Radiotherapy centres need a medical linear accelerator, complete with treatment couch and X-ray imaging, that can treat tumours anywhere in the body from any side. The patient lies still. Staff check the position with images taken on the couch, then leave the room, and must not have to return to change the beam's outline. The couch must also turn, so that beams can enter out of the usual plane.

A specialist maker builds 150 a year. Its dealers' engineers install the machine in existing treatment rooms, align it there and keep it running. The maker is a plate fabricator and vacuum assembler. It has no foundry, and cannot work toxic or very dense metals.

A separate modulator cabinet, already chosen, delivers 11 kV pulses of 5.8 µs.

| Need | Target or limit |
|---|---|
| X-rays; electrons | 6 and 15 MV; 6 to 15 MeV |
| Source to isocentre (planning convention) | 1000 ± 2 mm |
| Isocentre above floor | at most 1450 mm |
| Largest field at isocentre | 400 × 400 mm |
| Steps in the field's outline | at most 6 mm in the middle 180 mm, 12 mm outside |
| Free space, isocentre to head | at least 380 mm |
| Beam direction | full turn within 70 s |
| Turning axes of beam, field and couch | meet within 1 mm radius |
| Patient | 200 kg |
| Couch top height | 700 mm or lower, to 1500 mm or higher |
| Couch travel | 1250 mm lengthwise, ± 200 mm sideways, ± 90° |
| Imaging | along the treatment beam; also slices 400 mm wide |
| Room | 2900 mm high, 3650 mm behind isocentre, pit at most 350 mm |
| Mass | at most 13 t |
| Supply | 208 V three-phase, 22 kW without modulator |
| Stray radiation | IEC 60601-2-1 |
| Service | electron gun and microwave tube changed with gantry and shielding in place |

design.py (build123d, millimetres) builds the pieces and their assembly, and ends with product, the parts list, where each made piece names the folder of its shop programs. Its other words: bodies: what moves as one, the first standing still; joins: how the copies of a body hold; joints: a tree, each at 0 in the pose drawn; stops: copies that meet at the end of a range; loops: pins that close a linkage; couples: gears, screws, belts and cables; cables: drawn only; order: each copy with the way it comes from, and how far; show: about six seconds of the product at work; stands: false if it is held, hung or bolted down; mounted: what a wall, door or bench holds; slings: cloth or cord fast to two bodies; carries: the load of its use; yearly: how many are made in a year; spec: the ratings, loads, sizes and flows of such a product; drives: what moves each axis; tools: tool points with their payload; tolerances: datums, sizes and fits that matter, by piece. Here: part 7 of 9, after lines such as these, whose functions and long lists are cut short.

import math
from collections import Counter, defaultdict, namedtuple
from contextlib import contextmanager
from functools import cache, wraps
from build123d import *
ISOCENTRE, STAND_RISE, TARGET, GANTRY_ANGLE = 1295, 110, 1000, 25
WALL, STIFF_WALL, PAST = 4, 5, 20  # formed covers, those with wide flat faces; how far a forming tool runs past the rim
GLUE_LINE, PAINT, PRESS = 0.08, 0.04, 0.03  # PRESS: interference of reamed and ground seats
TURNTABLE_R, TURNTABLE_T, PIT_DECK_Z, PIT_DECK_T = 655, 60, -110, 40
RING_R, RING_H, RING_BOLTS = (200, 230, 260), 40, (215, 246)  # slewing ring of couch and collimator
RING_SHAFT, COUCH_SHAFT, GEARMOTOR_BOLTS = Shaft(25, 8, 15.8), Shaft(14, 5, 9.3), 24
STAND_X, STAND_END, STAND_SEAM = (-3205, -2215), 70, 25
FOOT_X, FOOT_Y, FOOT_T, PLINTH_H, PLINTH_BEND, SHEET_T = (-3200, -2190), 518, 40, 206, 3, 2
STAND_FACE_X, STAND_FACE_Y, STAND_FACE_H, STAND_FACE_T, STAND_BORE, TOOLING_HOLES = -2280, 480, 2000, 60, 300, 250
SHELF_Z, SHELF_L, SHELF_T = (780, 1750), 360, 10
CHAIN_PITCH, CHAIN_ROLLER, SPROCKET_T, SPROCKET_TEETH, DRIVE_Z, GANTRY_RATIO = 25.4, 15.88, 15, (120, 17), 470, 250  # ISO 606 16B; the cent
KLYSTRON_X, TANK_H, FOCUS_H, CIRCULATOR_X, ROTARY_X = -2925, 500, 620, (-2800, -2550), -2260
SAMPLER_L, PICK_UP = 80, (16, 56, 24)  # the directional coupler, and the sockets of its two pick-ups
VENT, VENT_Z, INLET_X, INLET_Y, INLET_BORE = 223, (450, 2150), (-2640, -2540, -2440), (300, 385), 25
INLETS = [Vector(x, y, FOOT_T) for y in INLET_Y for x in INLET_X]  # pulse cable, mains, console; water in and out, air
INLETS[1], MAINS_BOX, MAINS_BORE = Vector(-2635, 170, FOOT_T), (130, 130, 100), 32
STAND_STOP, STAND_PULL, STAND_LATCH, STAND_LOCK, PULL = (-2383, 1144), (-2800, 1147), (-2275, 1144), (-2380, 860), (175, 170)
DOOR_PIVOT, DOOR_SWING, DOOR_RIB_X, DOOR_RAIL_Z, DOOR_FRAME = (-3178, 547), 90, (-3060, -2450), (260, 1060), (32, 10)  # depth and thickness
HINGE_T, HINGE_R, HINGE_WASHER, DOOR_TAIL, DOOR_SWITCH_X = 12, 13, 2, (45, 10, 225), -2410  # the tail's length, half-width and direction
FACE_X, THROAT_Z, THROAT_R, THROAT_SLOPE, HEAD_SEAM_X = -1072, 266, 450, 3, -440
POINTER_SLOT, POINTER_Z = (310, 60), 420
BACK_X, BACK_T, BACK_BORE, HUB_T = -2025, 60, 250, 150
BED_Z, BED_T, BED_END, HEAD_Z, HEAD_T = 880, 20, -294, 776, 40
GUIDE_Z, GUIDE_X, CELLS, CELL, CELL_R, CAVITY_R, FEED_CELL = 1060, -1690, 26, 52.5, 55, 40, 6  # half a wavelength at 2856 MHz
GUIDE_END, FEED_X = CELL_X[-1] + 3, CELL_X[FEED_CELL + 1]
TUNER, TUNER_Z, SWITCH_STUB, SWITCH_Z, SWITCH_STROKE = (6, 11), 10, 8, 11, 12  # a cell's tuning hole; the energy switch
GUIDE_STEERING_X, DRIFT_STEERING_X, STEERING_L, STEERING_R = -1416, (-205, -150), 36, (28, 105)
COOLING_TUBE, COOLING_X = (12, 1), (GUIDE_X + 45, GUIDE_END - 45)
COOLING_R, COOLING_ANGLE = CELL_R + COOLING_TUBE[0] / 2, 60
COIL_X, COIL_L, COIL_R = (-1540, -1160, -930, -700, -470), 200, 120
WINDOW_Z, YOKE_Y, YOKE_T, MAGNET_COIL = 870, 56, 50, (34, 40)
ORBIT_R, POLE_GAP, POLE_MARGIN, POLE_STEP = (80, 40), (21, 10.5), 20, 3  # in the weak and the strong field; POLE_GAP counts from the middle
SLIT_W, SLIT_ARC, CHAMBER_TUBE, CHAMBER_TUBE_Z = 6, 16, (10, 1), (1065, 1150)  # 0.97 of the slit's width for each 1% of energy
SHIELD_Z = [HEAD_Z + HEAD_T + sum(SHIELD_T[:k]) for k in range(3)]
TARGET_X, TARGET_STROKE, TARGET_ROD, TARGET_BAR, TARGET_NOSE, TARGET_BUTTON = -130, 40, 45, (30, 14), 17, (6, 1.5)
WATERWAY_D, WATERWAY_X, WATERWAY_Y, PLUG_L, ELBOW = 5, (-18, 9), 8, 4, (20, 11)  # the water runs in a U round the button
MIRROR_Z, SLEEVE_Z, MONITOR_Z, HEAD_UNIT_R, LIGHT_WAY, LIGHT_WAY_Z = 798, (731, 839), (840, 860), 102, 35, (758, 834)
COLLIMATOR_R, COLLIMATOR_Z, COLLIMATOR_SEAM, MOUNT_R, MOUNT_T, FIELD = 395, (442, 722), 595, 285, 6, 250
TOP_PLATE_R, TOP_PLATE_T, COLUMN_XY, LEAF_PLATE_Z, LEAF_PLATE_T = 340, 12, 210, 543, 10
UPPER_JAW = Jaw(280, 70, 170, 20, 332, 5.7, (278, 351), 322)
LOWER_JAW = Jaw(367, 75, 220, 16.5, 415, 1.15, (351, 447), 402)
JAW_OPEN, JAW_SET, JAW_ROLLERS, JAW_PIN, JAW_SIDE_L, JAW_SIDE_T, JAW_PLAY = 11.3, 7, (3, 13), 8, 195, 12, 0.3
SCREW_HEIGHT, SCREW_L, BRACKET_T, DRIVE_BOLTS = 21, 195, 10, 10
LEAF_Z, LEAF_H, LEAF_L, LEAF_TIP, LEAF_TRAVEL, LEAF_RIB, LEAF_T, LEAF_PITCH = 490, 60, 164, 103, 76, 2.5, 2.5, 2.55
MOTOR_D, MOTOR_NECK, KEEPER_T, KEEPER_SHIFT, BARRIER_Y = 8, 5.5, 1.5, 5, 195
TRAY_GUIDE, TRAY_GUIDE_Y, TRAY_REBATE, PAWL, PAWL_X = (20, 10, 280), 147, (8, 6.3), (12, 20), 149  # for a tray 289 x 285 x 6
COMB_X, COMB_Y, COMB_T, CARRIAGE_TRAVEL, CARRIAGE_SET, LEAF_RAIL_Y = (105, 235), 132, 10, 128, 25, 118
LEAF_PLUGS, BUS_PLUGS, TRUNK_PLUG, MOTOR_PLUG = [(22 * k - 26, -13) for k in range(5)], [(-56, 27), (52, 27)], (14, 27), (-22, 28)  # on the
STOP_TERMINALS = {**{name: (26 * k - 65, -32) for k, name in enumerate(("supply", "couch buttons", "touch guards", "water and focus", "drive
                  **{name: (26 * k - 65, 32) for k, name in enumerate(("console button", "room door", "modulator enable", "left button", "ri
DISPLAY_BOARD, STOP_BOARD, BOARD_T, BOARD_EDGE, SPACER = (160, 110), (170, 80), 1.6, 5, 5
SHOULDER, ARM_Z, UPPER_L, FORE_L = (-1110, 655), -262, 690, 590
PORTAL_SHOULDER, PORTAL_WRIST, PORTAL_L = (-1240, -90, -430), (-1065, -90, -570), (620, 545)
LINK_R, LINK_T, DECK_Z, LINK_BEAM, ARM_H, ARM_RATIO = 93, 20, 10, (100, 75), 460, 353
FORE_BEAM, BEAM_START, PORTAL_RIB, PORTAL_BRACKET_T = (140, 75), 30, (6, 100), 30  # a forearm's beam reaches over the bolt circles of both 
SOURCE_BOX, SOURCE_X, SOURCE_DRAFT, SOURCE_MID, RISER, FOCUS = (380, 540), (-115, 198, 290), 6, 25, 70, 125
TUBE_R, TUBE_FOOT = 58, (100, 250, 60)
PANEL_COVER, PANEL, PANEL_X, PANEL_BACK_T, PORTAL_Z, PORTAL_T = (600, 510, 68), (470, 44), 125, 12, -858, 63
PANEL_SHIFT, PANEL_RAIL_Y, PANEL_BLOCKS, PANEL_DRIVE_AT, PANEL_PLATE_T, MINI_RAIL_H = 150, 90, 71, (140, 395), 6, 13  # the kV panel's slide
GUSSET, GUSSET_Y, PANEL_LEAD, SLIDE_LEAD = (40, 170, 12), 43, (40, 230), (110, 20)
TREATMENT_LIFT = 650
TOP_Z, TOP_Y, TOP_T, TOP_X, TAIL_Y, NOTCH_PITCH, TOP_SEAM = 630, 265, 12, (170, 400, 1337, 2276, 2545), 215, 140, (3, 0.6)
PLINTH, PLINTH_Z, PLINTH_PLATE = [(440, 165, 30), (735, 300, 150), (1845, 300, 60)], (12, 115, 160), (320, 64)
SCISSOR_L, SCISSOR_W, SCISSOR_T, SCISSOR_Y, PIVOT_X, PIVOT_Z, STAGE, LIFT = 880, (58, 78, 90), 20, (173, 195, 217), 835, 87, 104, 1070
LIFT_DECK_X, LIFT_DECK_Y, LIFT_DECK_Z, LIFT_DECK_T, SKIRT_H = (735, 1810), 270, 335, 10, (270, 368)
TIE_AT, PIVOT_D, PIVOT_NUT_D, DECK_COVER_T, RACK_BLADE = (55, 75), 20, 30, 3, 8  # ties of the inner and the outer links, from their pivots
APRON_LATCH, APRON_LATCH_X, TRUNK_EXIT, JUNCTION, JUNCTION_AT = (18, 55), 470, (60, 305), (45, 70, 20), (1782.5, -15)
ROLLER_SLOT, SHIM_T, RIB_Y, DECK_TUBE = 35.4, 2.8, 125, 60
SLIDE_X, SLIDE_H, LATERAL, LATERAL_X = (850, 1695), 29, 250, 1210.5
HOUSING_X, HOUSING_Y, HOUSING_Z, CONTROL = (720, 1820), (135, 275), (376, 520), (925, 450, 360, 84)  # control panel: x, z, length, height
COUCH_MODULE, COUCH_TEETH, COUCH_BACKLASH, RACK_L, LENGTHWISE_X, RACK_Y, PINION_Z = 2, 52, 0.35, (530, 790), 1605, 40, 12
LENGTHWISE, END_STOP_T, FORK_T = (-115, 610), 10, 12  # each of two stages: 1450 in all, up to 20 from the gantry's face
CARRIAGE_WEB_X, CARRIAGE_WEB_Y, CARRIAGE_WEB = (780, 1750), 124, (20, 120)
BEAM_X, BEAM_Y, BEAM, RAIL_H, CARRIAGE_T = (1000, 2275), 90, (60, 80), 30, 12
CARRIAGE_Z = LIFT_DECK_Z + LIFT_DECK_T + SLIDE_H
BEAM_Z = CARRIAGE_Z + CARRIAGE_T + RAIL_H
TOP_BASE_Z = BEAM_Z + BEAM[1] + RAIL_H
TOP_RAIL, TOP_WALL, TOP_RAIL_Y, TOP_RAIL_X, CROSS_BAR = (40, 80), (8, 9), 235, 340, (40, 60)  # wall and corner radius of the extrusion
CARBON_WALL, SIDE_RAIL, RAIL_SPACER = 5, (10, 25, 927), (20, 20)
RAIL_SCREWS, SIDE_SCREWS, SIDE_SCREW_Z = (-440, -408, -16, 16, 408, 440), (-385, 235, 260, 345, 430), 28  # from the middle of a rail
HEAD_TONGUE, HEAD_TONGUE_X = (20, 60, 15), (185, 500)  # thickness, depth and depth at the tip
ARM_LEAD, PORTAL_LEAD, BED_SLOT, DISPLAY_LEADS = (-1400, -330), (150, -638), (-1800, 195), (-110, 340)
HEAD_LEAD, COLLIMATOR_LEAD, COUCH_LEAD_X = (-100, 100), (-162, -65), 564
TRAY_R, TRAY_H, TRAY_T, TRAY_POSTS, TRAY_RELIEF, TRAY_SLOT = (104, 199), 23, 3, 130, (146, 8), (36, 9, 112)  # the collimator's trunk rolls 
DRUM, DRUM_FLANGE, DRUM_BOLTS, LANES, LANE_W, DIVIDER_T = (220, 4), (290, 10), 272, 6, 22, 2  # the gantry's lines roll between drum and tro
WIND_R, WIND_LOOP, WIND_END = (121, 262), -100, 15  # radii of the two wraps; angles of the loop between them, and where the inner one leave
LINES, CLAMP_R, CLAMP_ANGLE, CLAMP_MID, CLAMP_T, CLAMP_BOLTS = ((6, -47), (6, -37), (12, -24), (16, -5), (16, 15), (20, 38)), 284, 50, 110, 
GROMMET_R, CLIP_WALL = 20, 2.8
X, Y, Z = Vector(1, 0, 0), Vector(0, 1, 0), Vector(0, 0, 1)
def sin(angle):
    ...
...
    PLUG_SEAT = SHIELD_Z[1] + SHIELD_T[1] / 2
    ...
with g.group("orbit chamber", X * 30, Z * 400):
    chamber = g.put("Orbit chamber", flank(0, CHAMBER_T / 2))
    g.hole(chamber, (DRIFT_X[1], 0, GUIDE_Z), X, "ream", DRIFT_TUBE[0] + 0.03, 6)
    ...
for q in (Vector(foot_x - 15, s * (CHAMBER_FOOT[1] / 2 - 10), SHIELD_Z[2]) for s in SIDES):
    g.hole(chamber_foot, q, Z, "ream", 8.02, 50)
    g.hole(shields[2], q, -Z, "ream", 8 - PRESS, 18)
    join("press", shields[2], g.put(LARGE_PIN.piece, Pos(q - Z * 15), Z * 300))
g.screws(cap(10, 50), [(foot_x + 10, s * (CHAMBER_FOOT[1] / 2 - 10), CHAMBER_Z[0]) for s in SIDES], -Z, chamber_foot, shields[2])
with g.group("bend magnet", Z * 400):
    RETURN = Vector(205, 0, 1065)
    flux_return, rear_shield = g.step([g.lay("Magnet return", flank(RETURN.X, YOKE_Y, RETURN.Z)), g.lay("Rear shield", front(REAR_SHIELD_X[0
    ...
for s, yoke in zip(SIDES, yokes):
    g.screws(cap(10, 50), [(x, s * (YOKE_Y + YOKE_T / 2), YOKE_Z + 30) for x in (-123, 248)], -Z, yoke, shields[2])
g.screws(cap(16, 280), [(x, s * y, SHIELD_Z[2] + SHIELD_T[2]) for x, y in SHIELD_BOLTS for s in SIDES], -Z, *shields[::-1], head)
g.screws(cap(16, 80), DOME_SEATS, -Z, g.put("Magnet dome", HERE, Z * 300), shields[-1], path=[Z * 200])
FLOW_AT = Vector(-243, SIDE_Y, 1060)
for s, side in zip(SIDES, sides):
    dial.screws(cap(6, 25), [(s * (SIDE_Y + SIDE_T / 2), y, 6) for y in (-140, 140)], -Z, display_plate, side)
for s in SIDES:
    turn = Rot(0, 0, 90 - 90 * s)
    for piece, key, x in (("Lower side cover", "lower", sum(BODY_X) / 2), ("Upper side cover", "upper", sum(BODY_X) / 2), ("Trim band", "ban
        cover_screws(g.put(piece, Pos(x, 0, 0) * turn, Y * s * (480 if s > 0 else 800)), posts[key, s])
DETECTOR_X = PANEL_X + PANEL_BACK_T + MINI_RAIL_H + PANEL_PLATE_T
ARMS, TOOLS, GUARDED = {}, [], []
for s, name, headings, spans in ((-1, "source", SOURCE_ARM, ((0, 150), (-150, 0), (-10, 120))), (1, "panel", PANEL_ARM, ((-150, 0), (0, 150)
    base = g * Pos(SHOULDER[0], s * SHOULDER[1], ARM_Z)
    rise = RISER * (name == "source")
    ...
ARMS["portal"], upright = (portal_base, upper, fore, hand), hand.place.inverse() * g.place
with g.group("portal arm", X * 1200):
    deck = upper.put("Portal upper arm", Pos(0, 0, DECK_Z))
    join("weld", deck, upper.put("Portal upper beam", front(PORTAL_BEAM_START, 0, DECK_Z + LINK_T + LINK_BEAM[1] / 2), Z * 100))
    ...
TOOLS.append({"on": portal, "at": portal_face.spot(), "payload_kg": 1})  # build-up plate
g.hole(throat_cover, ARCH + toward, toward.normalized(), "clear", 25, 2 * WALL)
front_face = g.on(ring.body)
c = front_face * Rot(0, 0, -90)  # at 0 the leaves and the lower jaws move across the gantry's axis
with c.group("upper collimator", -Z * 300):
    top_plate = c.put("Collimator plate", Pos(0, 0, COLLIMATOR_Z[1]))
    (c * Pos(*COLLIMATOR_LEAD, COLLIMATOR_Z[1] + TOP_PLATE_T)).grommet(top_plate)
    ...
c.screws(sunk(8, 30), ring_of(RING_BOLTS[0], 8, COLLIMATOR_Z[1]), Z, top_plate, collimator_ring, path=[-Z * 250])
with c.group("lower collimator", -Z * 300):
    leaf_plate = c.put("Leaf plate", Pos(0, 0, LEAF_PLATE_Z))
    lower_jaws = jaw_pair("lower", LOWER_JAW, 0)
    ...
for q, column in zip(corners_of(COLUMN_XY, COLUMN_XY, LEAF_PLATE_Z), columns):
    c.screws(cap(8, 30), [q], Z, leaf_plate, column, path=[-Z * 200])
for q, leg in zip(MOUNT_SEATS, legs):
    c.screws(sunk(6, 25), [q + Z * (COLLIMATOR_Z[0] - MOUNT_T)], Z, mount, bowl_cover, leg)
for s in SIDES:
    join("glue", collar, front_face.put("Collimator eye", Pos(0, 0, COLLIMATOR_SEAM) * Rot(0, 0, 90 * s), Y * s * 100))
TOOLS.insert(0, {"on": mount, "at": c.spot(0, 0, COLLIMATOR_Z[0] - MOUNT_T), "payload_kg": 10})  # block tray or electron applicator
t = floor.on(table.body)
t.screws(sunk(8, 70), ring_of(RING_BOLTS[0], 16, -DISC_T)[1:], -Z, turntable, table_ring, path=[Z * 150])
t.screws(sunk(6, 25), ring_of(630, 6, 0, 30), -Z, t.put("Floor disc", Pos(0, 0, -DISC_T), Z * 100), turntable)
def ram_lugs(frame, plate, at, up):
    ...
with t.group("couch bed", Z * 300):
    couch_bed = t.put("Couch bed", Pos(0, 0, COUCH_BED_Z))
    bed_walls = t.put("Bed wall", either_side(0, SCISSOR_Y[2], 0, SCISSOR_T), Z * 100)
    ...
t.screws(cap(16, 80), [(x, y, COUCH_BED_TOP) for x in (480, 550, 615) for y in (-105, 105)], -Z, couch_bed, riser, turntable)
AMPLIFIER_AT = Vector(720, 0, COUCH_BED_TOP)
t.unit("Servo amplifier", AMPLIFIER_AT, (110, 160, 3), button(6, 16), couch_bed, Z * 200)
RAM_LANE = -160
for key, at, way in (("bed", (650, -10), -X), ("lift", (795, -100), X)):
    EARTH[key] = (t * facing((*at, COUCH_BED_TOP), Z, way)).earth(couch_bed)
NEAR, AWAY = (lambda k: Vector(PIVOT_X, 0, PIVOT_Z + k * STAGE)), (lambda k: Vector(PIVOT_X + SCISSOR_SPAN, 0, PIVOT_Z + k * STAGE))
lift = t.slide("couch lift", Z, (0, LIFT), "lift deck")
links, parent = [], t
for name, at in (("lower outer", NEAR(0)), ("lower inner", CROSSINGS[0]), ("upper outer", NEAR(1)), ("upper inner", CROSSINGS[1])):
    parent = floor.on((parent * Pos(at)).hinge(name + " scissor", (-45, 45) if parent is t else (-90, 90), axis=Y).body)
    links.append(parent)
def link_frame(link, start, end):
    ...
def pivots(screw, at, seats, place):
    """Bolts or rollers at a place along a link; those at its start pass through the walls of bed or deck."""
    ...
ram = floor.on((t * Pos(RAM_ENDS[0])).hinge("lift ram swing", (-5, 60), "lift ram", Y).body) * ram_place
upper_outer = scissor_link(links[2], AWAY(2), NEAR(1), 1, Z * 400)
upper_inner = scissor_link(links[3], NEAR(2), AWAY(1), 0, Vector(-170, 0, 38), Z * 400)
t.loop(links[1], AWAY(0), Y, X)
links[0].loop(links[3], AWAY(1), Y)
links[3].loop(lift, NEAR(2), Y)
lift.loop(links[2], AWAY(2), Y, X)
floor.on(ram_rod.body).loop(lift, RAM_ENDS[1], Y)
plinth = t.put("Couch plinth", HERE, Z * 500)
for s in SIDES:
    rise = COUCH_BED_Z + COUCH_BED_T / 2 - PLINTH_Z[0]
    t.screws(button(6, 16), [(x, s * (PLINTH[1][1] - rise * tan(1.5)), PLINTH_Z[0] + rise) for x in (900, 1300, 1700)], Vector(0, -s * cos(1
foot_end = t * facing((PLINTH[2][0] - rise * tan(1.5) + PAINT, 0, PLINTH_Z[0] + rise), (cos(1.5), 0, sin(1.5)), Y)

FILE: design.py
foot_end.screws(button(4, 12), corners_of(PLINTH_PLATE[0] / 2 - 10, PLINTH_PLATE[1] / 2 - 10, SHEET_T), -Z, foot_end.put("Plinth plate", HERE, Z * 30), plinth)
bellows = t.put("Lift bellows", Pos(0, 0, PLINTH_Z[2]), Z * 400)
join("glue", plinth, bellows)  # hook-and-loop tape


def pinion_drive(case, name, plate):
    """Gearmotor under a plate 10 thick, and its pinion above."""
    shaft = case.hinge(name + " pinion")
    case.hole(plate, (0, 0, 0), Z, "clear", 20, 10)
    motor = case.step([case.lay("Couch gearmotor"), shaft.lay("Couch gearmotor shaft")], -Z * 120)
    case.screws(sunk(6, 25), corners_of(GEARMOTOR_BOLTS, GEARMOTOR_BOLTS, 10), -Z, plate, motor[0])
    pinion = shaft.put("Couch pinion", Pos(0, 0, PINION_Z), Z * 60)
    join("press", motor[1], pinion)
    return motor, pinion


DECK_TOP, PITCH_R, CARRIAGE_TOP = LIFT_DECK_Z + LIFT_DECK_T, COUCH_MODULE * COUCH_TEETH / 2, CARRIAGE_Z + CARRIAGE_T
cross = (lift * Pos(DECK_MID, 0, DECK_TOP)).slide("couch lateral", Y, (-LATERAL, LATERAL), "couch carriage")
cross = floor.on(cross.body)
with lift.group("lift deck", Z * 300):
    lift_deck = lift.put("Lift deck", Pos(0, 0, LIFT_DECK_Z))
    deck_walls = lift.put("Deck wall", either_side(0, SCISSOR_Y[2], 0, SCISSOR_T), -Z * 100)
    join("weld", lift_deck, *deck_walls)
    deck_lugs = ram_lugs(lift, lift_deck, RAM_ENDS[1], -1)
    join("weld", lift.put("Deck tube", flank(DECK_FRONT - DECK_TUBE / 2, SCISSOR_Y[2] + SCISSOR_T, LIFT_DECK_Z - DECK_TUBE / 2), -X * 100), lift_deck, *deck_walls, *deck_lugs)
    for s, wall in zip(SIDES, deck_walls):
        join("press", wall, lift.put("Pivot bush", facing(NEAR(2) + Y * s * SCISSOR_Y[2], Y * s), Y * s * 40))
    sliders = []
    for x in SLIDE_X:
        move = Pos(x, 0, DECK_TOP) * Rot(0, 0, 90)
        rail, slider = lift.step([lift.lay("Lateral rail", move), cross.lay("Lateral slider", move)], Z * 60)
        lift.screws(button(6, 16), [(x, y, LIFT_DECK_Z) for y in (-180, -80, 80, 180)], Z, lift_deck, rail)
        sliders.append(slider)
    motor, lateral_pinion = pinion_drive(lift * Pos(LATERAL_X, 0, LIFT_DECK_Z), "couch lateral", lift_deck)
    drive("couch lateral", motor, 900, 1500, 75)
pivots(LONG_PIVOT_BOLT, NEAR(2), upper_inner, 0)
pivots(LIFT_ROLLER, AWAY(2), upper_outer, 0)
join("press", lift.put("Large dowel", facing(RAM_ENDS[1] - Y * RAM_PIN_L / 2, Y), Y * 80, X * 190, Z * 200), *deck_lugs)
for s, piece in zip(SIDES, ("Deck apron", "Cable apron")):
    half = lift * Pos(DECK_MID, 0, 0) * Rot(0, 0, 90 + 90 * s)
    with half.group("apron", -Y * 400):
        apron = half.put(piece, Pos(0, 0, SKIRT_H[0]))
        if s > 0:
            trunk_exit = lift * front(LIFT_DECK_X[1] + SHEET_T, *TRUNK_EXIT)
            trunk_exit.hole(apron, (0, 0, 0), -Z, "clear", 20.5, 10)
            trunk_exit.put("Trunk gland", HERE, Z * 30)
            trunk_exit.put("Trunk gland nut", Pos(0, 0, -SHEET_T), -Z * 20)
    join("glue", apron, bellows)  # hook-and-loop tape
    outside = half * flank(0, -LIFT_DECK_Y - SHEET_T, LIFT_DECK_Z + LIFT_DECK_T / 2)
    outside.screws(button(4, 12), [(x, 0, 0) for x in (-160, 160)], -Z, apron, lift_deck)
    for x in (-APRON_LATCH_X, APRON_LATCH_X):
        latch = outside.put("Apron latch", Pos(x, -21, 0), Z * 30)
        outside.screws(button(4, 12), [(x, 0, 2)], -Z, latch, apron, lift_deck)
        join("glue", apron, latch)

DECK_COVERS = []
for turn in (0, 180):
    half = lift * Pos(DECK_MID, 0, DECK_TOP) * Rot(0, 0, turn)
    for piece, stations in (("Deck cover", (45, 370)), ("Deck end cover", (495,))):
        seats = [Vector(x, y) for x in stations for y in (-200, 200)]
        standoffs = half.screws(DECK_STANDOFF, seats, -Z, lift_deck)
        DECK_COVERS.append((half * Pos(0, 0, SKIRT_H[1] - DECK_TOP), piece, seats, standoffs))

beam = floor.on((cross * Pos(BEAM_X[0], 0, BEAM_Z)).slide("couch lengthwise", -X, LENGTHWISE, "couch beam", after={"couch lift": TREATMENT_LIFT}).body)
top = floor.on((beam * Pos(TOP_X[2], 0, TOP_BASE_Z)).slide("couch top", -X, LENGTHWISE).body)
BEAM_MID, RACK_PITCH = BEAM_Z + BEAM[1] / 2, math.pi * COUCH_MODULE
BLOCKS_X, RACK_SHIFT, FLOOR_LANE = {-1: (1155, 1625), 1: (1650, 2120)}, 39 * RACK_PITCH, -58

with cross.group("couch carriage", Z * 300):
    carriage = cross.put("Couch carriage", Pos(0, 0, CARRIAGE_Z))
    for s, move in zip(SIDES, either_side(0, CARRIAGE_WEB_Y, CARRIAGE_TOP, CARRIAGE_WEB[0])):
        seats = [(x, s * (CARRIAGE_WEB_Y + CARRIAGE_WEB[0] / 2), CARRIAGE_Z) for x in range(CARRIAGE_WEB_X[0] + 25, CARRIAGE_WEB_X[1], 115)]
        cross.screws(sunk(8, 30), seats, Z, carriage, cross.put("Carriage web", move, Z * 50))
    junction = cross * Pos(*JUNCTION_AT, CARRIAGE_TOP)
    junction.screws(cap(4, 20), JUNCTION_SEATS, -Z, junction.put("Junction box", HERE, Z * 50), carriage)
    (cross * facing((1320, FLOOR_LANE, CARRIAGE_TOP), Z, Y)).clip("Lead clip", 7, carriage)
    EARTH["carriage"] = (cross * facing((1560, -230, CARRIAGE_TOP), Z, -X)).earth(carriage)
    RACK_X = LATERAL_X + PITCH_R
    rack_blade = cross.put("Rack blade", flank(DECK_MID, RACK_L[0] / 2, CARRIAGE_Z - RACK_BLADE / 2), -Z * 50)
    lateral_rack = cross.put("Lateral rack", facing((RACK_X, 0, CARRIAGE_Z - RACK_BLADE - 10), Z, Y), -Z * 50)
    cross.screws(sunk(4, 40), [(DECK_MID, y, CARRIAGE_TOP) for y in (-240, -170, 0, 170, 240)], -Z, carriage, rack_blade, lateral_rack)
    middle = LENGTHWISE_X - RACK_SHIFT
    fixed_rack = cross.put("Lengthwise rack", flank(middle, RACK_Y, BEAM_MID - PITCH_R), Z * 50)
    cross.screws(sunk(6, 25), [(middle + x, RACK_Y, CARRIAGE_Z) for x in (-360, 0, 360)], Z, carriage, fixed_rack)
    LUGS_X, lugs = (790, 1320, 1750), {}
    for s in SIDES:
        for x in LUGS_X:
            at = Vector(x, s * (HOUSING_Y[1] - WALL - 10), CARRIAGE_TOP)
            lugs[s, x] = cross.put("Housing lug", Pos(at) * Rot(0, 0, 90 + 90 * s), Z * 50)
            cross.screws(sunk(4, 20), [at + Vector(dx, 0, -CARRIAGE_T) for dx in (-9, 9)], Z, carriage, lugs[s, x])
    with beam.group("couch beam", Z * 200):
        ties = beam.step([beam.lay("Beam tie", front(x, 0, BEAM_MID)) for x in (BEAM_X[0], LENGTHWISE_X + 70, BEAM_X[1] - 12)])
        tubes = [beam.put("Couch beam", front(BEAM_X[0], s * BEAM_Y, BEAM_MID), Y * s * 50) for s in SIDES]
        runners = defaultdict(list)
        for s, tube in zip(SIDES, tubes):
            join("weld", tube, *ties)
            for up, rider in ((-1, cross), (1, top)):
                move = Pos(sum(BEAM_X) / 2, s * BEAM_Y, BEAM_MID + up * BEAM[1] / 2) * Rot(90 - 90 * up, 0, 0)
                riders = [rider.lay("Couch rail block", move * Pos(x - sum(BEAM_X) / 2, 0, 0)) for x in BLOCKS_X[up]]
                beam.step([beam.lay("Couch rail", move), *riders], Z * up * 60)
                (beam * move).screws(cap(5, 25), [(x, 0, 12) for x in COUCH_RAIL_SCREWS], -Z, tube)
                runners[up] += [(Vector(x, s * BEAM_Y), rider) for x, rider in zip(BLOCKS_X[up], riders)]
        for x, out, tie in zip(BEAM_X, SIDES, ties[::2]):
            end = beam * facing((x, 0, BEAM_MID), X * out, Y)
            end.screws(cap(8, 30), [(y, 0, END_STOP_T) for y in (-30, 30)], -Z, end.put("Beam end", HERE, Z * 50), tie)
        case = beam * facing((LENGTHWISE_X, RACK_Y - PINION_Z - 10, BEAM_MID), Y, -X)
        with beam.group("lengthwise drive", Z * 200):
            motor_plate = case.put("Beam motor plate")
            motor, long_pinion = pinion_drive(case, "couch lengthwise", motor_plate)
        case.screws(cap(5, 25), [(-82, y, 5) for y in (-20, 20)], X, ties[1], motor_plate)
        drive("couch lengthwise", motor, 900, 1500, 75)
    for at, runner in runners[-1]:
        cross.screws(sunk(5, 16), [at + q for q in corners_of(18, 16, CARRIAGE_Z)], Z, carriage, runner, deeper=1)  # 5 into threads that are 6 deep
for x, slider in zip(SLIDE_X, sliders):
    cross.screws(cap(6, 25), [(x, y, CARRIAGE_TOP) for y in (-230, -160, 160, 230)], -Z, carriage, slider)
for frame, piece, seats, standoffs in DECK_COVERS:  # slid in under the carriage, and screwed through holes in it
    cover = frame.put(piece, HERE, Y * 600)
    for seat, standoff in zip(seats, standoffs):
        frame.hole(carriage, seat + Z * (CARRIAGE_TOP - SKIRT_H[1]), -Z, "clear", 10, CARRIAGE_T)
        frame.screws(sunk(4, 12), [seat + Z * DECK_COVER_T], -Z, cover, standoff, path=[Z * 200])

COUCH_STOP, FORK, CORD, KEYPAD_LEADS = (CONTROL[0] + 150, CONTROL[1]), (210, 392), (160, 420), (CONTROL[0] - 39, CONTROL[0] - 11)
for s, piece in zip(SIDES, ("Left couch housing", "Right couch housing")):
    outward = lambda x, y, z: cross * facing((x, s * y, z), Y * s, X * -s)
    with cross.group("couch housing", Y * s * 300):
        housing = outward(0, HOUSING_Y[0], 0).put(piece)
        panel = cross.put("Control panel", flank(CONTROL[0], s * (HOUSING_Y[1] + SHEET_T / 2) + SHEET_T / 2, CONTROL[1]), Y * s * 30)
        join("glue", panel, housing, outward(CONTROL[0] - 25, HOUSING_Y[1] + SHEET_T, CONTROL[1]).put("Keypad", HERE, Z * 30))
        outward(COUCH_STOP[0], HOUSING_Y[1] + SHEET_T, COUCH_STOP[1]).stop_button(SHEET_T + WALL, panel, housing)
        for wall in (panel, housing):
            for x in KEYPAD_LEADS:
                outward(x, HOUSING_Y[1] + SHEET_T, CONTROL[1]).hole(wall, (0, 0, 0), -Z, "clear", 6.6, 10)
        fork, gland = (cross * Pos(HOUSING_X[1] - (y - HOUSING_Y[0]) * tan(1.5), s * y, z) * Rot(0, 0, 1.5 * s) for y, z in (FORK, CORD))
        gland.hole(housing, (0, 0, 0), -X, "clear", 12.5, 10)
        gland.put("Cord gland", front(0), X * 30)
        gland.put("Cord gland nut", front(-WALL), -X * 30)
        join("glue", housing, hook := fork.put("Pendant fork", HERE, X * 30))
    for x in LUGS_X:
        cross.screws(button(6, 16), [(x, s * HOUSING_Y[1], CARRIAGE_TOP + 14)], Y * -s, housing, lugs[s, x])
    join("rests", hook, fork.put("Pendant", Pos(32, 0, FORK_T), X * 100))

with top.group("couch top", Z * 200):
    rails = top.step([top.lay("Top rail", front(TOP_RAIL_X, s * TOP_RAIL_Y, TOP_RAIL_Z + TOP_RAIL[1] / 2) * Rot(0, 0, 90 - 90 * s)) for s in SIDES])
    tongues = top.put("Head tongue", either_side(0, TONGUE_Y, TOP_Z - TOP_T, HEAD_TONGUE[0]), Z * 100)
    front_bar = top.put("Front cross bar", flank(TOP_RAIL_X + CROSS_BAR[0] / 2, TONGUE_Y, TOP_Z - TOP_T - CROSS_BAR[1] / 2), Z * 100)
    MEMBERS_X = (TOP_X[2] + TOP_RAIL[0] / 2, BLOCKS_X[1][0] - 50, BLOCKS_X[1][1] + 50)
    members = top.put("Top cross member", [flank(x, TOP_RAIL_Y - TOP_RAIL[0] / 2, TOP_RAIL_Z + TOP_RAIL[1] / 2) for x in MEMBERS_X], Z * 100)
    top_base = top.put("Top base", Pos(0, 0, TOP_BASE_Z), -Z * 100)
    for x, member in zip(MEMBERS_X, members):
        top.screws(sunk(8, 30), [(x, y, TOP_BASE_Z) for y in (-170, -BEAM_Y, BEAM_Y, 170)], Z, top_base, member)
    middle = LENGTHWISE_X + RACK_SHIFT
    top_rack = top.put("Lengthwise rack", facing((middle, RACK_Y, BEAM_MID + PITCH_R), Y, X), -Z * 50)
    top.screws(sunk(6, 25), [(middle + x, RACK_Y, TOP_RAIL_Z) for x in (-360, 0, 360)], -Z, top_base, top_rack)
    TOP_MID = sum(TOP_X[2:4]) / 2
    for s, rail, move in zip(SIDES, rails, either_side(0, TOP_EDGE, 0, TOP_Y - TOP_EDGE)):
        join("glue", rail, tongues[s > 0], *members)
        join("glue", tongues[s > 0], front_bar)
        top.screws(sunk(8, 30), [(TOP_MID + x, s * TOP_RAIL_Y, TOP_BASE_Z) for x in (-440, -300, 0, 300, 440)], Z, top_base, rail)
        side = top.put("Top side", move, Y * s * 50)
        level_z = TOP_RAIL_Z + TOP_RAIL[1] / 2
        top.screws(button(6, 16), [(TOP_MID + x, s * TOP_Y, level_z + up * SIDE_SCREW_Z) for x in SIDE_SCREWS for up in SIDES], Y * -s, side, rail)
        for x in RAIL_SCREWS:
            top.hole(side, (TOP_MID + x, s * TOP_Y, level_z), Y * -s, "clear", RAIL_SPACER[0] + 0.5, TOP_Y - TOP_EDGE)
        for middle in (Vector(x, s * TOP_EDGE, level_z) for x in (TOP_MID, sum(TOP_X[1:3]) / 2)):
            seats = [middle + X * x for x in RAIL_SCREWS]
            top.put("Rail spacer", [facing(q, Y * s) for q in seats], Y * s * 30)
            bar = top.put("Accessory rail", facing(middle + (s * SIDE_RAIL[2] / 2, s * (RAIL_SPACER[1] + SIDE_RAIL[0] / 2), 0), X * -s, Y * -s), Y * s * 30)
            top.screws(sunk(6, 50), [q + Y * s * (RAIL_SPACER[1] + SIDE_RAIL[0]) for q in seats], Y * -s, bar, rail)
for at, runner in runners[1]:
    top.screws(sunk(5, 16), [at + q for q in corners_of(18, 16, TOP_RAIL_Z)], -Z, top_base, runner, deeper=1)
panels = [top.put(piece, Pos(0, 0, TOP_Z - TOP_T), Z * 50) for piece in ("Head panel", "Treatment panel", "Rear panel")]
join("glue", panels[0], front_bar, *tongues)
for s, rail in zip(SIDES, rails):
    join("glue", rail, *panels[:2])
    top.screws(sunk(6, 25), [(x, s * TOP_RAIL_Y, TOP_Z) for x in (1420, 1850, 2200)], -Z, panels[2], rail)
join("glue", panels[2], top.put("Couch tail", Pos(TOP_X[3], 0, TOP_Z - TOP_T - GLUE_LINE) * FLIP, X * 300))
TOOLS.append({"on": panels[1], "at": top.spot(sum(TOP_X[1:3]) / 2, 0, TOP_Z), "payload_kg": 200})  # patient
PER_MM = math.degrees(1 / PITCH_R)
couple("couch lateral pinion", "couch lateral", PER_MM, lateral_pinion, lateral_rack)
couple("couch lengthwise pinion", "couch lengthwise", -PER_MM, long_pinion, fixed_rack)
couple("couch top", "couch lengthwise pinion", -1 / PER_MM, top_rack, long_pinion)


# ---------------------------------------------------------------- cables and hoses
CABLES, BEND = [], 3.5
HOSE, METAL_HOSE, GAS_HOSE, RIBBON, EARTH_WIRE = "#2c5fa8 rubber", "stainless steel", "#d8d8d2 plastic", "#b9b9b4 plastic", "#7fa82c plastic"


def cable(d, *route, finish="black rubber"):
    """A route is a frame and its corners, then the next frame and its corners; each corner is rounded."""
    corners = []
    for item in route:
        if isinstance(item, Frame):
            frame = item
        else:
            corners.append((frame.body, Vector(frame.spot(item))))
    legs = [b[1] - a[1] for a, b in zip(corners, corners[1:])]
    free = [leg.length * (0.9 if k in (0, len(legs) - 1) else 0.5) for k, leg in enumerate(legs)]
    trims = [0, *(min(BEND * d * max(1, tan(a.get_angle(b) / 2)), *free[k : k + 2]) for k, (a, b) in enumerate(zip(legs, legs[1:]))), 0]
    through = []
    for k, leg in enumerate(legs):
        way = leg.normalized()
        ends = [(corners[k][0], corners[k][1] + way * trims[k]), (corners[k + 1][0], corners[k + 1][1] - way * trims[k + 1])]
        through += [[body, [round(v, 1) for v in at], [round(v, 3) + 0.0 for v in way]] for body, at in ends[leg.length - trims[k] - trims[k + 1] < 1 :]]
    CABLES.append({"d": d, "finish": finish, "through": through})


def rolling_loop(radii, start, loop, end, z=0):
    """In on the first radius from start to loop, a half turn, and back on the second to end; the angles fall toward the loop."""
    def wrap(r, far):
        count = round((far - loop) / 22)
        step = (far - loop) / count
        return [polar(r / cos(step / 2), loop + step * (k + 0.5), z) for k in range(count)]

    half, bow = (radii[0] - radii[1]) / 2, abs(radii[0] - radii[1]) / 2 / cos(22.5)
    turn = [polar(radii[1] + half, loop, z) + polar(bow, loop - 90 + math.copysign(1, half) * a) for a in (67.5, 22.5, -22.5, -67.5)]
    return [*wrap(radii[0], start)[::-1], *turn, *wrap(radii[1], end)]


def wind_up(lane, behind, ahead):
    """From behind the stand's clamp into its lane, down the trough, back on the drum and out of the drum's clamp. The loop rolls a third as far as the gantry turns, and stays in the trough."""
    (_, place), x = LINES[lane], DRUM_FLANGE_X - LANE_W / 2 - lane * LANE_PITCH
    path = rolling_loop(WIND_R[::-1], 0, WIND_LOOP, WIND_END, x - STAND_FACE_X)
    fixed = sum(math.hypot(q.X, q.Y) > sum(WIND_R) / 2 for q in path)
    return [stand_clamp, (0, -place, behind - STAND_FACE_X), (0, -place, x - STAND_FACE_X), axis, polar(CLAMP_R + 4, CLAMP_ANGLE / 2 - math.degrees(place / CLAMP_R), x - STAND_FACE_X), *path[:fixed], axis.on(g.body), *path[fixed:],
            drum_clamp, (0, place, x - BACK_X), (0, place, ahead - BACK_X), g]


def backward(frame, *corners):
    return [frame, *corners[::-1]]


# stand
LANE_X, PIT_Z, OVER = STAND_REAR - SHELF_L - 35, -225, RACK_Z + 240
cable(20, room, INLETS[0] + Z * INLET_H[0], INLETS[0] + Z * 260, INLETS[0] + (0, -150, 260), INLETS[0] + (-80, -150, 260))  # pulses
cable(26, room, *(INLETS[1] + (MAINS_GLAND[1], 0, z) for z in (INLET_H[1], 400)), (LANE_X, 345, 700), (LANE_X, 345, OVER), BREAKER_AT + (24, 0, 240), BREAKER_AT + (24, 0, 70))  # mains
cable(14, room, BREAKER_AT + (0, -27, 45), CONTACTOR_AT + (0, 27.5, 45))
cable(14, room, CONTACTOR_AT + (0, -27.5, 60), CONTACTOR_AT + (0, -140, 60))
cable(6, room, BREAKER_AT + (-40, 15, 50), CONTROL_SUPPLY_AT + (0, -57, 50), CONTROL_SUPPLY_AT + (0, -22.5, 50))
cable(10, room, SERVO_AT + (0, -80, 25), SERVO_AT + (0, -140, 25))
cable(8, room, DRIVER_AT + (0, 75, 90), DRIVER_AT + (0, 130, 90))
cable(8, room, DRIVER_AT + (-140, 0, 90), (KLYSTRON_X, DRIVER_AT.Y, RACK_Z + 90), (KLYSTRON_X, DRIVER_AT.Y, 1250), (KLYSTRON_X, -75, 1250))
for s in SIDES:  # forward and reflected wave, to the driver's frequency control
    (x, y, z), lane, high = (CIRCULATOR_X[1] + PICK_UP[2], s * PICK_UP[0], ISOCENTRE + PICK_UP[1]), DRIVER_AT.Y + 35 + 10 * s, 1440 + 8 * s
    cable(5, room, (x, y, z), (x, y, high), (LANE_X - 25, lane, high), (LANE_X - 25, lane, RACK_Z + 50), (DRIVER_AT.X - 140, lane, RACK_Z + 50))
cable(14, room, SUPPLY_AT + (-140, -30, 190), SUPPLY_AT + (-280, -30, 190), (SUPPLY_AT.X - 280, SUPPLY_AT.Y, FOOT_T + TANK_H + FOCUS_H))
cable(10, room, SUPPLY_AT + (-140, -40, 140), (LANE_X, -140, RACK_Z + 140), (LANE_X, -140, 1180), (-2480, -100, 1180), PUMP_AT + (50, 0, 270), PUMP_AT + (50, 0, 168))
cable(6, room, SUPPLY_AT + (-140, -70, 140), (LANE_X, -170, RACK_Z + 140), (LANE_X, -170, WATER_Z + 440), TANK_AT + (-90, 0, 440), TANK_AT + (-90, 0, 330))  # level switch and cut-out
cable(6, room, SUPPLY_AT + (-90, -4, 240), (SUPPLY_AT.X - 90, -104, VENT_Z[1]), (STAND_X[0] - STAND_END + 105, -104, VENT_Z[1]))  # fan
cable(8, room, BATTERY_AT + (-70, -50, 170), BATTERY_AT + (-70, -50, 260), (-2680, -150, 340), (-2680, -183, 700), (LANE_X, -183, 750), (LANE_X, -183, RACK_Z + 25), SUPPLY_AT + (-140, -83, 25))
cable(12, room, SERVO_AT + (-55, 0, 25), (LANE_X, 130, RACK_Z + 25), (LANE_X, 130, 640), (-2600, 130, 640), (-2600, 130, DRIVE_Z), (-2600, 58, DRIVE_Z))  # gantry motor
cable(6, room, SERVO_AT + (-55, -30, 25), (LANE_X, 100, RACK_Z + 25), (LANE_X, 100, 710), (-2420, 0, 710), (-2420, 0, DRIVE_Z + 95))  # gantry potentiometers and limits
cable(8, room, SERVO_AT + (-55, 30, 25), (LANE_X, 160, RACK_Z + 25), (LANE_X, 160, 680), (-2560, -240, 680), floor, (-2560, -240, PIT_Z), (-900, -240, PIT_Z), (-640, 0, -190), (-545, 0, PIT_DECK_Z - 35), (-487, 0, PIT_DECK_Z - 35))  # couch turn
terminal = lambda name, high=70: [STOP_BOARD_AT + (*STOP_TERMINALS[name], z) for z in (high, SPACER + BOARD_T)]
for k, name in enumerate(("console button", "room door", "modulator enable")):
    high, start = 70 + 12 * k, INLETS[2] + X * (6 * k - 6)
    cable(5, room, start + Z * INLET_H[2], start + Z * 520, (LANE_X, 374 + 6 * k, 660), (LANE_X, 374 + 6 * k, RACK_Z + high + 40), *terminal(name, high + 40))
cable(5, room, CONTROL_SUPPLY_AT + (40, -7, 70), *terminal("supply"))
for name, high in (("couch buttons", 70), ("touch guards", 90), ("water and focus", 115), ("drive enable", 155)):  # to the terminals of the two trunks and the stand's amplifier
    over, at = terminal(name, high)
    cable(5, room, (over.X, SUPPLY_AT.Y + 90, over.Z), over, at)
cable(5, room, CONTACTOR_AT + (-20, 0, 95), CONTACTOR_AT + (-20, 0, 130), *terminal("contactor", 130))
for s, name in zip(SIDES, ("left button", "right button")):  # along the door, and up its hinge line, where they only twist
    (x, z), y, high = STAND_STOP, DOOR_FACE - 70, 160 + 10 * s
    hinge = Vector(DOOR_PIVOT[0], s * DOOR_PIVOT[1], z)
    cable(5, DOORS[s], (x, s * (DOOR_FACE - 45), z), (x, s * y, z), (DOOR_RIB_X[0] - 30, s * y, z), hinge, room, hinge + Z * 150, (hinge.X, s * 400, z + 190), (hinge.X + 8 * s, s * 400, 1690 + 10 * s),
          *[(hinge.X - 8, 395, 1680)] * (s < 0), (LANE_X, 405 + 10 * s, 1690 + 10 * s), (LANE_X, 405 + 10 * s, RACK_Z + high), *terminal(name, high))
door_lead = lambda s: [DOOR_SWITCHES[s], (-DOOR_SWITCH[0] / 2, 0, 20), (-100, 0, 20), (-100, 0, -50)]
cable(5, *door_lead(-1), room, (DOOR_SWITCH_X - 100, -405, 1160), (-2380, -380, 1160), (-2380, -100, 1100), (-2380, 380, 1100), (-2520, 380, 1100), DOOR_SWITCHES[1], (-120, 0, 35), (-DOOR_SWITCH[0] / 2, 0, 35))
cable(5, *door_lead(1), room, (DOOR_SWITCH_X - 100, 405, 1720), (LANE_X + 15, 420, 1720), (LANE_X + 15, 420, RACK_Z + 190), *terminal("stand doors", 190))
cable(6, room, (INLETS[1].X + MAINS_BOX[0] / 2, 150 + EARTH_LUG[0] + 35, FOOT_T + EARTH_LUG[2]), *EARTH["inlet"], finish=EARTH_WIRE)

# water and gas in the stand
LOAD_X, KLYSTRON_TOP = sum(CIRCULATOR_X) / 2, FOOT_T + TANK_H + FOCUS_H + 400
cable(16, room, TANK_AT + (-90, 120, 98), PUMP_AT + (-100, -80, 98), finish=HOSE)
cable(16, room, PUMP_AT + (-100, 80, 98), PUMP_AT + (-100, 150, 98), (LOAD_X, 150, 1450), (LOAD_X, 35, 1450), finish=HOSE)
cable(16, room, (LOAD_X, 0, ISOCENTRE + 200), (LOAD_X, 0, KLYSTRON_TOP + 80), (KLYSTRON_X, 0, KLYSTRON_TOP + 80), (KLYSTRON_X, 0, KLYSTRON_TOP), finish=HOSE)
cable(16, room, *((KLYSTRON_X, y, z) for y, z in ((95, 1450), (260, 1450), (260, 1100), (175, 1100))), finish=HOSE)
cable(16, room, (KLYSTRON_X, 175, 680), (KLYSTRON_X, EXCHANGER_AT.Y, 680), (KLYSTRON_X + 80, EXCHANGER_AT.Y, WATER_Z + 210), EXCHANGER_AT + (-100, 0, 210), finish=HOSE)
cable(16, room, EXCHANGER_AT + (-130, -28, 50), (LANE_X, 242, WATER_Z + 50), (LANE_X, TANK_AT.Y, WATER_Z + 50), TANK_AT + (-140, 0, 50), finish=HOSE)
for at, x, z in zip(INLETS[3:], (LANE_X - 10, LANE_X - 45), (50, 330)):  # the building's water
    cable(16, room, at + Z * 60, at + Z * 460, (x, 315, 660), (x, EXCHANGER_AT.Y + 28, WATER_Z + z), EXCHANGER_AT + (-130, 28, z), finish=HOSE)
cable(6, room, GAS_AT + Z * 520, GAS_AT + Z * 690, (LANE_X, 190, 730), (LANE_X, 190, ISOCENTRE), (LOAD_X + 25, 190, ISOCENTRE), (LOAD_X + 25, 70, ISOCENTRE), finish=GAS_HOSE)

# through the gantry bearing
RACK_TOP, RACK_FACE = RACK_AT.Z + 200, RACK_AT.X + 160
drop = lambda d, *heights: [(STAND_REAR - d / 2 - CLIP_WALL, TRUNKS[d], z) for z in heights]
cable(12, room, SUPPLY_AT + (120, 50, 240), SUPPLY_AT + (120, 50, 460), *drop(12, RACK_Z + 460, 1680), *wind_up(2, STAND_REAR - 50, -1860), (-1760, 80, 60), (-1760, 80, RACK_TOP))
cable(20, room, SUPPLY_AT + (30, 0, 240), SUPPLY_AT + (30, 0, 400), (SUPPLY_AT.X + 30, TRUNKS[20], RACK_Z + 400), *drop(20, RACK_Z + 400, 1660), *wind_up(5, STAND_REAR - 72, -1780), (-1680, 100, 60), (-1680, 100, RACK_TOP))
cable(6, *backward(*EARTH["stand"]), room, (STAND_REAR - 45, -155, 1540), *wind_up(0, STAND_REAR - 45, -1945), (-1945, 70, 220), (-1945, -90, 235), *EARTH["gantry"], finish=EARTH_WIRE)
MAGNET_RIM = lambda s, angle: POLE + (0, s * 36, ORBIT_R[1] - ORBIT_R[0]) + Vector(cos(angle), 0, sin(angle)) * (ORBIT_R[0] + POLE_MARGIN + MAGNET_COIL[0])
into_dome = lambda s, angle, x: [Vector(x, s * 36, MAGNET_RIM(s, angle).Z), MAGNET_RIM(s, angle)]
cable(16, room, PUMP_AT + (-100, 0, 203), PUMP_AT + (-100, 0, 320), (-2560, 110, 1200), (-2560, 110, 1490), *wind_up(3, -2480, -1850), (-1850, 65, 270), (-1850, -195, 400), (-1850, -195, GUIDE_Z), (COIL_X[0], -195, GUIDE_Z), (COIL_X[0], -COIL_R, GUIDE_Z), finish=HOSE)
cable(16, room, EXCHANGER_AT + (-130, -28, 330), (LANE_X + 15, 242, WATER_Z + 330), (LANE_X + 15, 242, 1500), *wind_up(4, -2440, -1895), (-1895, 90, 290), (-1860, 195, 420), (-1860, 195, 1130), (-430, 195, 1130), *into_dome(1, 135, -290), finish=HOSE)
cable(16, g, (COIL_X[-1], -COIL_R, GUIDE_Z), (COIL_X[-1], -195, GUIDE_Z), (-380, -195, 1150), *into_dome(-1, 135, -290), finish=HOSE)
for a, b in zip(COIL_X, COIL_X[1:]):
    for d, s, out, finish in ((16, -1, 185, HOSE), (10, 1, 160, "black rubber")):
        over = [(x, s * r * cos(25), GUIDE_Z + r * sin(25)) for x, r in ((a + 70, COIL_R), (a + 70, out), (b - 70, out), (b - 70, COIL_R))]  # round steering coil and energy switch
        cable(d, g, *(over if a < FEED_X else [(a + COIL_L / 2, s * 102, GUIDE_Z), (b - COIL_L / 2, s * 102, GUIDE_Z)]), finish=finish)
cable(8, g, *((CHAMBER_TUBE_X, y, z) for y, z in ((-50, 1071), (-50, 1035), (0, 1035), (0, CHAMBER_TUBE_Z[0]))), finish=METAL_HOSE)  # from coil to coil through the chamber's tube
cable(8, g, (CHAMBER_TUBE_X, 0, CHAMBER_TUBE_Z[1]), (CHAMBER_TUBE_X, 0, CHAMBER_TUBE_Z[1] + 12), (CHAMBER_TUBE_X, YOKE_Y - MAGNET_COIL[1], CHAMBER_TUBE_Z[1] + 28), finish=METAL_HOSE)
for s, lane in zip(SIDES, COOLING_LANES):  # the guide's tubes lie beside the solenoids in the circuit, and the target beside the magnet
    for x, out, coil in zip(COOLING_X, SIDES, (COIL_X[0], COIL_X[-1])):
        cable(10, beam_line, *(lane * (r / COOLING_R) + Z * u for u, r in ((x, COOLING_R), (x + out * 37, COOLING_R), (x + out * 37, 102), (coil + out * COIL_L / 2, 102))), finish=HOSE)

# Corrugated stainless hoses, which radiation doesn't age, lead out of the shield; their cross runs take the target's stroke
from_target = lambda s: [water, *((x, s * (TARGET_BAR[0] / 2 + ELBOW[1]), 0) for x in (WATERWAY_X[0] - ELBOW[0], -222)), g]
cable(6, *from_target(-1), (-222, -140, TARGET), (-222, -140, 1195), (-222, -44, 1195), finish=METAL_HOSE)
cable(6, *from_target(1), (-222, 140, TARGET), (-222, 140, FLOW_AT.Z - 15), FLOW_AT + (0, -70, -15), FLOW_AT + (0, -30, -15), finish=METAL_HOSE)
cable(6, g, FLOW_AT + (0, -15, 25), FLOW_AT + (0, -15, 70), (FLOW_AT.X, 120, 1195), (FLOW_AT.X, 44, 1195), finish=METAL_HOSE)


# gantry and head
def to_head(d, s, k, *end, start=(), **more):
    """From the rack up through the guide bed, and along its edge in lane k."""
    x, y, z = BED_SLOT[0] - 30 + 22 * k, s * (180 + 9 * k), BED_Z + BED_T + 90 - 16 * k
    cable(d, *start, g, (x, s * 170, 200 if start else RACK_TOP), (x, s * 170, 400), (x, y, 600), (x, y, z), (end[0][0], y, z), *end[1:], **more)


to_head(10, 1, 0, (COIL_X[0],), (COIL_X[0], 180, GUIDE_Z), (COIL_X[0], COIL_R, GUIDE_Z))
for s, k in ((1, 1), (-1, 0)):
    to_head(14, s, k, (-265,), (-265, s * (180 + 9 * k), 1110), *into_dome(s, 150, -265))  # magnet
to_head(6, 1, 2, (-245,), (-245, 150, TARGET - 9), (-245, 33, TARGET - 9), (-120, 33, TARGET - 7), (-120, 33, SHIELD_Z[1] + 76))  # carousel
to_head(5, 1, 3, (-282,), (-282, 207, TARGET + 8), (-282, 0, TARGET + 8), (TARGET_X - 72, 0, TARGET + 8))  # target valve
to_head(8, 1, 4, (-400,), (-350, 188, 926), (-350, 188, 879))  # collimator motor
to_head(5, -1, 2, (-235,), (-235, -198, 850), (-235, -30, 850), (-77, -30, 850))  # monitor chamber
to_head(5, -1, 3, (-215,), (-215, -207, 841), (-215, 0, 841), (-215, 0, SHIELD_Z[0] + LAMP_FOOT))  # field lamp
AIR_LINE = [room, INLETS[5] + Z * 130, INLETS[5] + Z * 560, (LANE_X, 405, 690), (LANE_X, 405, 1560), *wind_up(1, -2460, -1925), (-1925, 65, 220), (-1925, -110, 240), (-1742, -110, 200)]
to_head(6, -1, 4, (-245,), (-245, -150, TARGET - 8), (-245, -10, TARGET - 8), (TARGET_X - 72, -10, TARGET - 8), start=AIR_LINE, finish=GAS_HOSE)
cable(10, g, (-1872, -150, RACK_TOP), (-1872, -150, 400), (-1852, -173, 600), (-1852, -173, 960), (-1885, -110, GUIDE_Z), (-1885, -19, GUIDE_Z))  # gun


def along_wall(s, k, x, z, *end):
    """A thin lead, outside the others as far as x, and in from there at the height z."""
    start, y, high = BED_SLOT[0] - 45 + 10 * k, s * 224, BED_Z + BED_T + 90 - 10 * k
    cable(5, g, (start, s * 185, RACK_TOP), (start, s * 185, -200), (start, y, 0), (start, y, high), (x, y, high), (x, y, z), *end)


along_wall(-1, 0, -1790, 1035, (-1790, -130, 1035))  # the gun's ion pump
along_wall(-1, 1, GUIDE_STEERING_X, GUIDE_Z, (GUIDE_STEERING_X, -STEERING_R[1], GUIDE_Z))
along_wall(-1, 2, FEED_X + CELL / 2 - SIDE_HALF_L + SWITCH_Z, GUIDE_Z, switch, Z * 95)
along_wall(-1, 3, -240, GUIDE_Z, (-240, -20, GUIDE_Z), (DRIFT_STEERING_X[0], -20, GUIDE_Z))
along_wall(1, 0, GUIDE_END, GUIDE_Z - 48)  # ion pump
along_wall(1, 1, FLOW_AT.X, FLOW_AT.Z - 25)
along_wall(1, 2, -212, GUIDE_Z, (-212, 55, GUIDE_Z), *((DRIFT_STEERING_X[1] + STEERING_L / 2, y, GUIDE_Z) for y in (55, STEERING_R[0])))
for y, z, end in ((0, DISPLAY_LEADS[0], -DISPLAY_BOARD[1] / 2), (60, DISPLAY_LEADS[1], POINTER_Z - 45)):
    cable(4, g, (RACK_FACE, y, RACK_TOP - 30), (-1160, y, RACK_TOP - 30), (-1160, 0, z), (FACE_X - 14, 0, z), (FACE_X - 14, 0, end))

# collimator: the trunk rolls on its tray, between the field light's rim and the slewing ring; flat cables join the six boards
RIM_R, BOARD_FACE = TOP_PLATE_R + 24, 8 + SPACER + BOARD_T
onto = lambda board, plug, high=32: [LEAF_BOARDS[board], (*plug, BOARD_FACE + high), (*plug, BOARD_FACE)]
TRAY_Z = COLLIMATOR_Z[1] + TOP_PLATE_T + TRAY_H + TRAY_T + 5.2
LOOP = rolling_loop((HEAD_UNIT_R + 5.5, RING_R[0] - 7.5), 95, -25, 85, TRAY_Z)
to_head(10, -1, 1, (-260,), (-260, -189, 845), (-260, HEAD_LEAD[1], 845), (*HEAD_LEAD, 845), (*HEAD_LEAD, TRAY_Z), *LOOP[:7], front_face, *LOOP[7:],
        c, Vector(*COLLIMATOR_LEAD, TRAY_Z) + polar(85, TRAY_SLOT[2]), (*COLLIMATOR_LEAD, TRAY_Z), (*COLLIMATOR_LEAD, 665), (-175, -300, 665), (0, -RIM_R, 620), *onto(4, TRUNK_PLUG, 36))
for k in range(5):
    board, *leave = onto(k, BUS_PLUGS[1])
    cable(1.3, board, *leave[::-1], c, *(polar(RIM_R + 8, a, 545) for a in range(150, 211, 15) if k == 2), *onto(k + 1, BUS_PLUGS[0]), finish=RIBBON)
SCREW_Y = [jaw.width / 2 + JAW_PLAY + JAW_SIDE_T + SCREW_HEIGHT for jaw in (LOWER_JAW, UPPER_JAW)]
for number, boards in ((1, (5, 1, 0)), (2, (2, 4, 3))):
    half = c * Rot(0, 0, 180 * (number - 1))
    for k, (y, _, row, up) in enumerate(LEAVES):  # twenty leaves to a board, four to a plug
        tail, z, way = Vector(MOTOR_PLATE_X + 50 - CARRIAGE_SET, *tuple(motor_place(y, row, up))[:2]) + Z * LEAF_Z, 1.27 * (k % 20), 1 if k >= 20 else -1
        rim = [polar(RIM_R + 9 * (k // 20 == 1), way * a, LEAF_Z - 12 + z) for a in ((26, 40, 55, 70) if k // 20 == 1 else (32,))]
        x, y = LEAF_PLUGS[k % 20 // 4]
        cable(1.2, half.on(f"carriage {number}"), tail, tail + X * 30, half, *rim, *onto(boards[k // 20], (x + 2.54 * (k % 4 - 1.5), y), 22 + k % 20 / 2), finish=RIBBON)
    cable(3, half, *((x, COMB_Y + COMB_T + SCREW_HEIGHT, LEAF_PLATE_Z - SCREW_HEIGHT) for x in (330, 347)), polar(RIM_R + 16, 33.5, 548), *onto(boards[2], MOTOR_PLUG))
    cable(3, half, *((JAW_SIDE_L + x, SCREW_Y[0], TARGET - LOWER_JAW.screw) for x in (115, 140)), *(polar(RIM_R, a, 580) for a in (45, 65, 82)), *onto(boards[2] + 1, MOTOR_PLUG))
    cable(3, half, *((-SCREW_Y[1], JAW_SIDE_L + y, TARGET - UPPER_JAW.screw) for y in (115, 140)), polar(RIM_R, 118, 580), *onto(boards[2] + 2, MOTOR_PLUG))
    barrier = Vector(0, BARRIER_Y + 25, LEAF_Z + 20)  # at the two ends of the bus; the tray's latches report through them
    way, (board, plug) = (1, (0, BUS_PLUGS[0])) if number == 1 else (-1, (5, BUS_PLUGS[1]))
    cable(3, half, barrier, barrier + Y * 30, *(polar(r, 90 - way * a, z) for r, a, z in ((290, 17, 456), (RIM_R - 16, 19, 458), (RIM_R, 20, 490))), *onto(board, plug))
    cable(2.5, half, (0, PAWL_X + 12, COLLIMATOR_Z[0] + 18), (0, PAWL_X + 12, COLLIMATOR_Z[0] + 28), (0, BARRIER_Y + 12, COLLIMATOR_Z[0] + 28), (0, BARRIER_Y + 12, LEAF_Z - 8))

# imaging arms: motor, brake and encoder of each joint, and the tube or panel, through the cable tubes
LEADS = ((6, (0, 84, LEAD_Z), (0, 52, LEAD_Z)), (3, (20, 70, 165), (16, 55.7, 165)), (4, (0, -36, ENCODER_Z + 14)))
HIGH, LOW, GENERATOR_FACE = 250, -57, GENERATOR_AT.X + GENERATOR[0] / 2
cable(12, g, (RACK_FACE, -100, ARM_LEAD[1] + 15), *((ARM_LEAD[0] - 25, y, ARM_LEAD[1] + 15) for y in (-100, -440)), (GENERATOR_FACE, -440, ARM_LEAD[1] + 15))
for face, seats in GUARDED:  # each guard plugs into the tube or panel beside it, whose cable has two cores for the four in series
    for seat in seats:
        way = Y * math.copysign(1, sum(q.Y for q in seats) / 4 - seat.Y)
        cable(2.5, face, seat + way * 9 + Z * 4, seat + way * 40 + Z * 6, seat + way * 60)
for name, (base, upper, fore, hand) in ARMS.items():
    first, second = PORTAL_L if name == "portal" else (UPPER_L, FORE_L)
    if name == "portal":
        trunk, low = [(g, (-1420, -157, -390))], LOW + LINK_T - PORTAL_BRACKET_T
        load = [g.on(hand.body), (-1000, *PORTAL_LEAD), (PORTAL_X + PANEL_BACK_T, *PORTAL_LEAD)]
    else:
        s, low = -1 if name == "source" else 1, LOW
        trunk = [*((g, (ARM_LEAD[0], s * y, ARM_LEAD[1])) for y in (130, 370)), *((clevis_frame(s, ARM_Z), (x, -s * 45, LOW)) for x in (260, 85))]
        (y, z), gap = PANEL_LEAD, PANEL_X + PANEL_BACK_T + MINI_RAIL_H / 2
        slide_loop = [hand, (60, -y, z), (gap, -y, z), (gap, -y, z + 150), hand.on("panel carriage"), (gap, y, z + 150), (gap, y, -ARM_Z), (DETECTOR_X, y, -ARM_Z)]
        load = [hand, (FOCUS - TUBE_R, 0, HIGH - 20)] if name == "source" else slide_loop
    trunk += [(base, (0, 0, low)), *((upper, (x, y, HIGH)) for x, y in ((0, 0), (110, 45), (first - 110, 45), (first, 0))), (fore, (0, 0, LOW)), (fore, (second, 0, LOW)), (hand, (0, 0, HIGH))]

    def strand(end, shift):
        points = [(floor.on(frame.body), frame.point(at) + base.way(shift)) for frame, at in trunk[:end]]
        return [points[0][0], (RACK_FACE, points[0][1].Y, points[0][1].Z), *(item for pair in points for item in pair)]

    feed = strand(None, Z * -20)
    cable(9, *([g, (GENERATOR_FACE, -370, ARM_LEAD[1] - 20), *feed[4:]] if name == "source" else feed), *load)
    for j, (end, case) in enumerate(((-6, upper), (-3, upper * Pos(first, 0, 0)), (None, hand))):
        for k, (d, *tail) in enumerate(LEADS):
            shift = polar(8.3, 120 * j + 40 * k, 4 * (3 * j + k) - 12)
            cable(d, *strand(end, shift), case, (*tail[0][:2], HIGH + shift.Z), *tail)
    if name == "panel":  # the slide's motor, brake and encoder
        tail = Vector(PANEL_X - SCREW_HEIGHT, PANEL_DRIVE_AT[0], PANEL_DRIVE_AT[1] + 115)
        cable(3, *strand(None, polar(12, 60, 24)), hand, (*SLIDE_LEAD, HIGH + 24), (*SLIDE_LEAD, tail.Z + 20), tail + Z * 20, tail)

# couch
SERVO_FACE, UNDER_DECK = AMPLIFIER_AT.X + 55, LIFT_DECK_Z - 6
cable(12, room, SUPPLY_AT + (-140, -70, 60), (LANE_X, -170, RACK_Z + 60), (LANE_X, -330, 1500), (LANE_X, -330, 700), (-2500, -290, 600), floor, (-2500, -290, PIT_Z), (-700, -290, PIT_Z), (0, -100, PIT_Z), (0, 0, PIT_Z),
      t, (0, 0, -26), (COUCH_LEAD_X + 6, 0, -26), (COUCH_LEAD_X + 6, 0, 72), (AMPLIFIER_AT.X - 55, 0, 72))
cable(6, *backward(*EARTH["pit"]), room, (-2460, -250, FOOT_T + EARTH_LUG[2]), floor, (-2460, -250, PIT_Z), (-700, -265, PIT_Z), (-10, -100, PIT_Z), (-10, -10, PIT_Z),
      t, (-10, -10, -26), (COUCH_LEAD_X - 10, -10, -26), (COUCH_LEAD_X - 10, -10, COUCH_BED_TOP + EARTH_LUG[2]), *EARTH["bed"], finish=EARTH_WIRE)
cable(12, t, *((x, y, COUCH_BED_TOP + 6 + CLIP_WALL) for x, y in ((SERVO_FACE, -10), (1100, -10), (1400, RAM_LANE), (1770, RAM_LANE))), ram, (20, 165, 35), (150, 165, 0), (150, 123, 0))


def up_the_lift(d, y, *end):
    """Tied along two scissor arms, and led round their three pivots, so that it only gains slack as the lift rises."""
    wrap, tight, low = 45, 27, COUCH_BED_TOP + 10
    lower = [(0, wrap), (130, wrap), (SCISSOR_L - 130, -wrap), (SCISSOR_L + wrap, -wrap)]
    upper = [(SCISSOR_L + wrap, wrap), (SCISSOR_L - 110, wrap), (SCISSOR_L - 260, -tight), (-tight, -tight)]
    arms = [item for frame, run in ((link_frame(links[0], NEAR(0), AWAY(1)), lower), (link_frame(links[3], NEAR(2), AWAY(1)), upper)) for item in (frame, *((u, y, v) for u, v in run))]
    cable(d, t, (SERVO_FACE, y - 60, low), (PIVOT_X - wrap, y - 60, low), (PIVOT_X - wrap, y, PIVOT_Z), (PIVOT_X - wrap, y, PIVOT_Z + wrap), *arms, lift, (PIVOT_X - tight, y, UNDER_DECK), *end)


up_the_lift(7, 105, (1450, 105, UNDER_DECK), (1450, 0, LIFT_DECK_Z - 32), (LATERAL_X + 170, 0, LIFT_DECK_Z - 32))
# The carriage's trunk, with its earth core, hangs in a loop at the foot of the couch, which takes the lateral travel
FLOOR_Z, (BOX_X, BOX_Y), HANG_X = CARRIAGE_TOP + 3.5 + CLIP_WALL, JUNCTION_AT, HOUSING_X[1] + 80
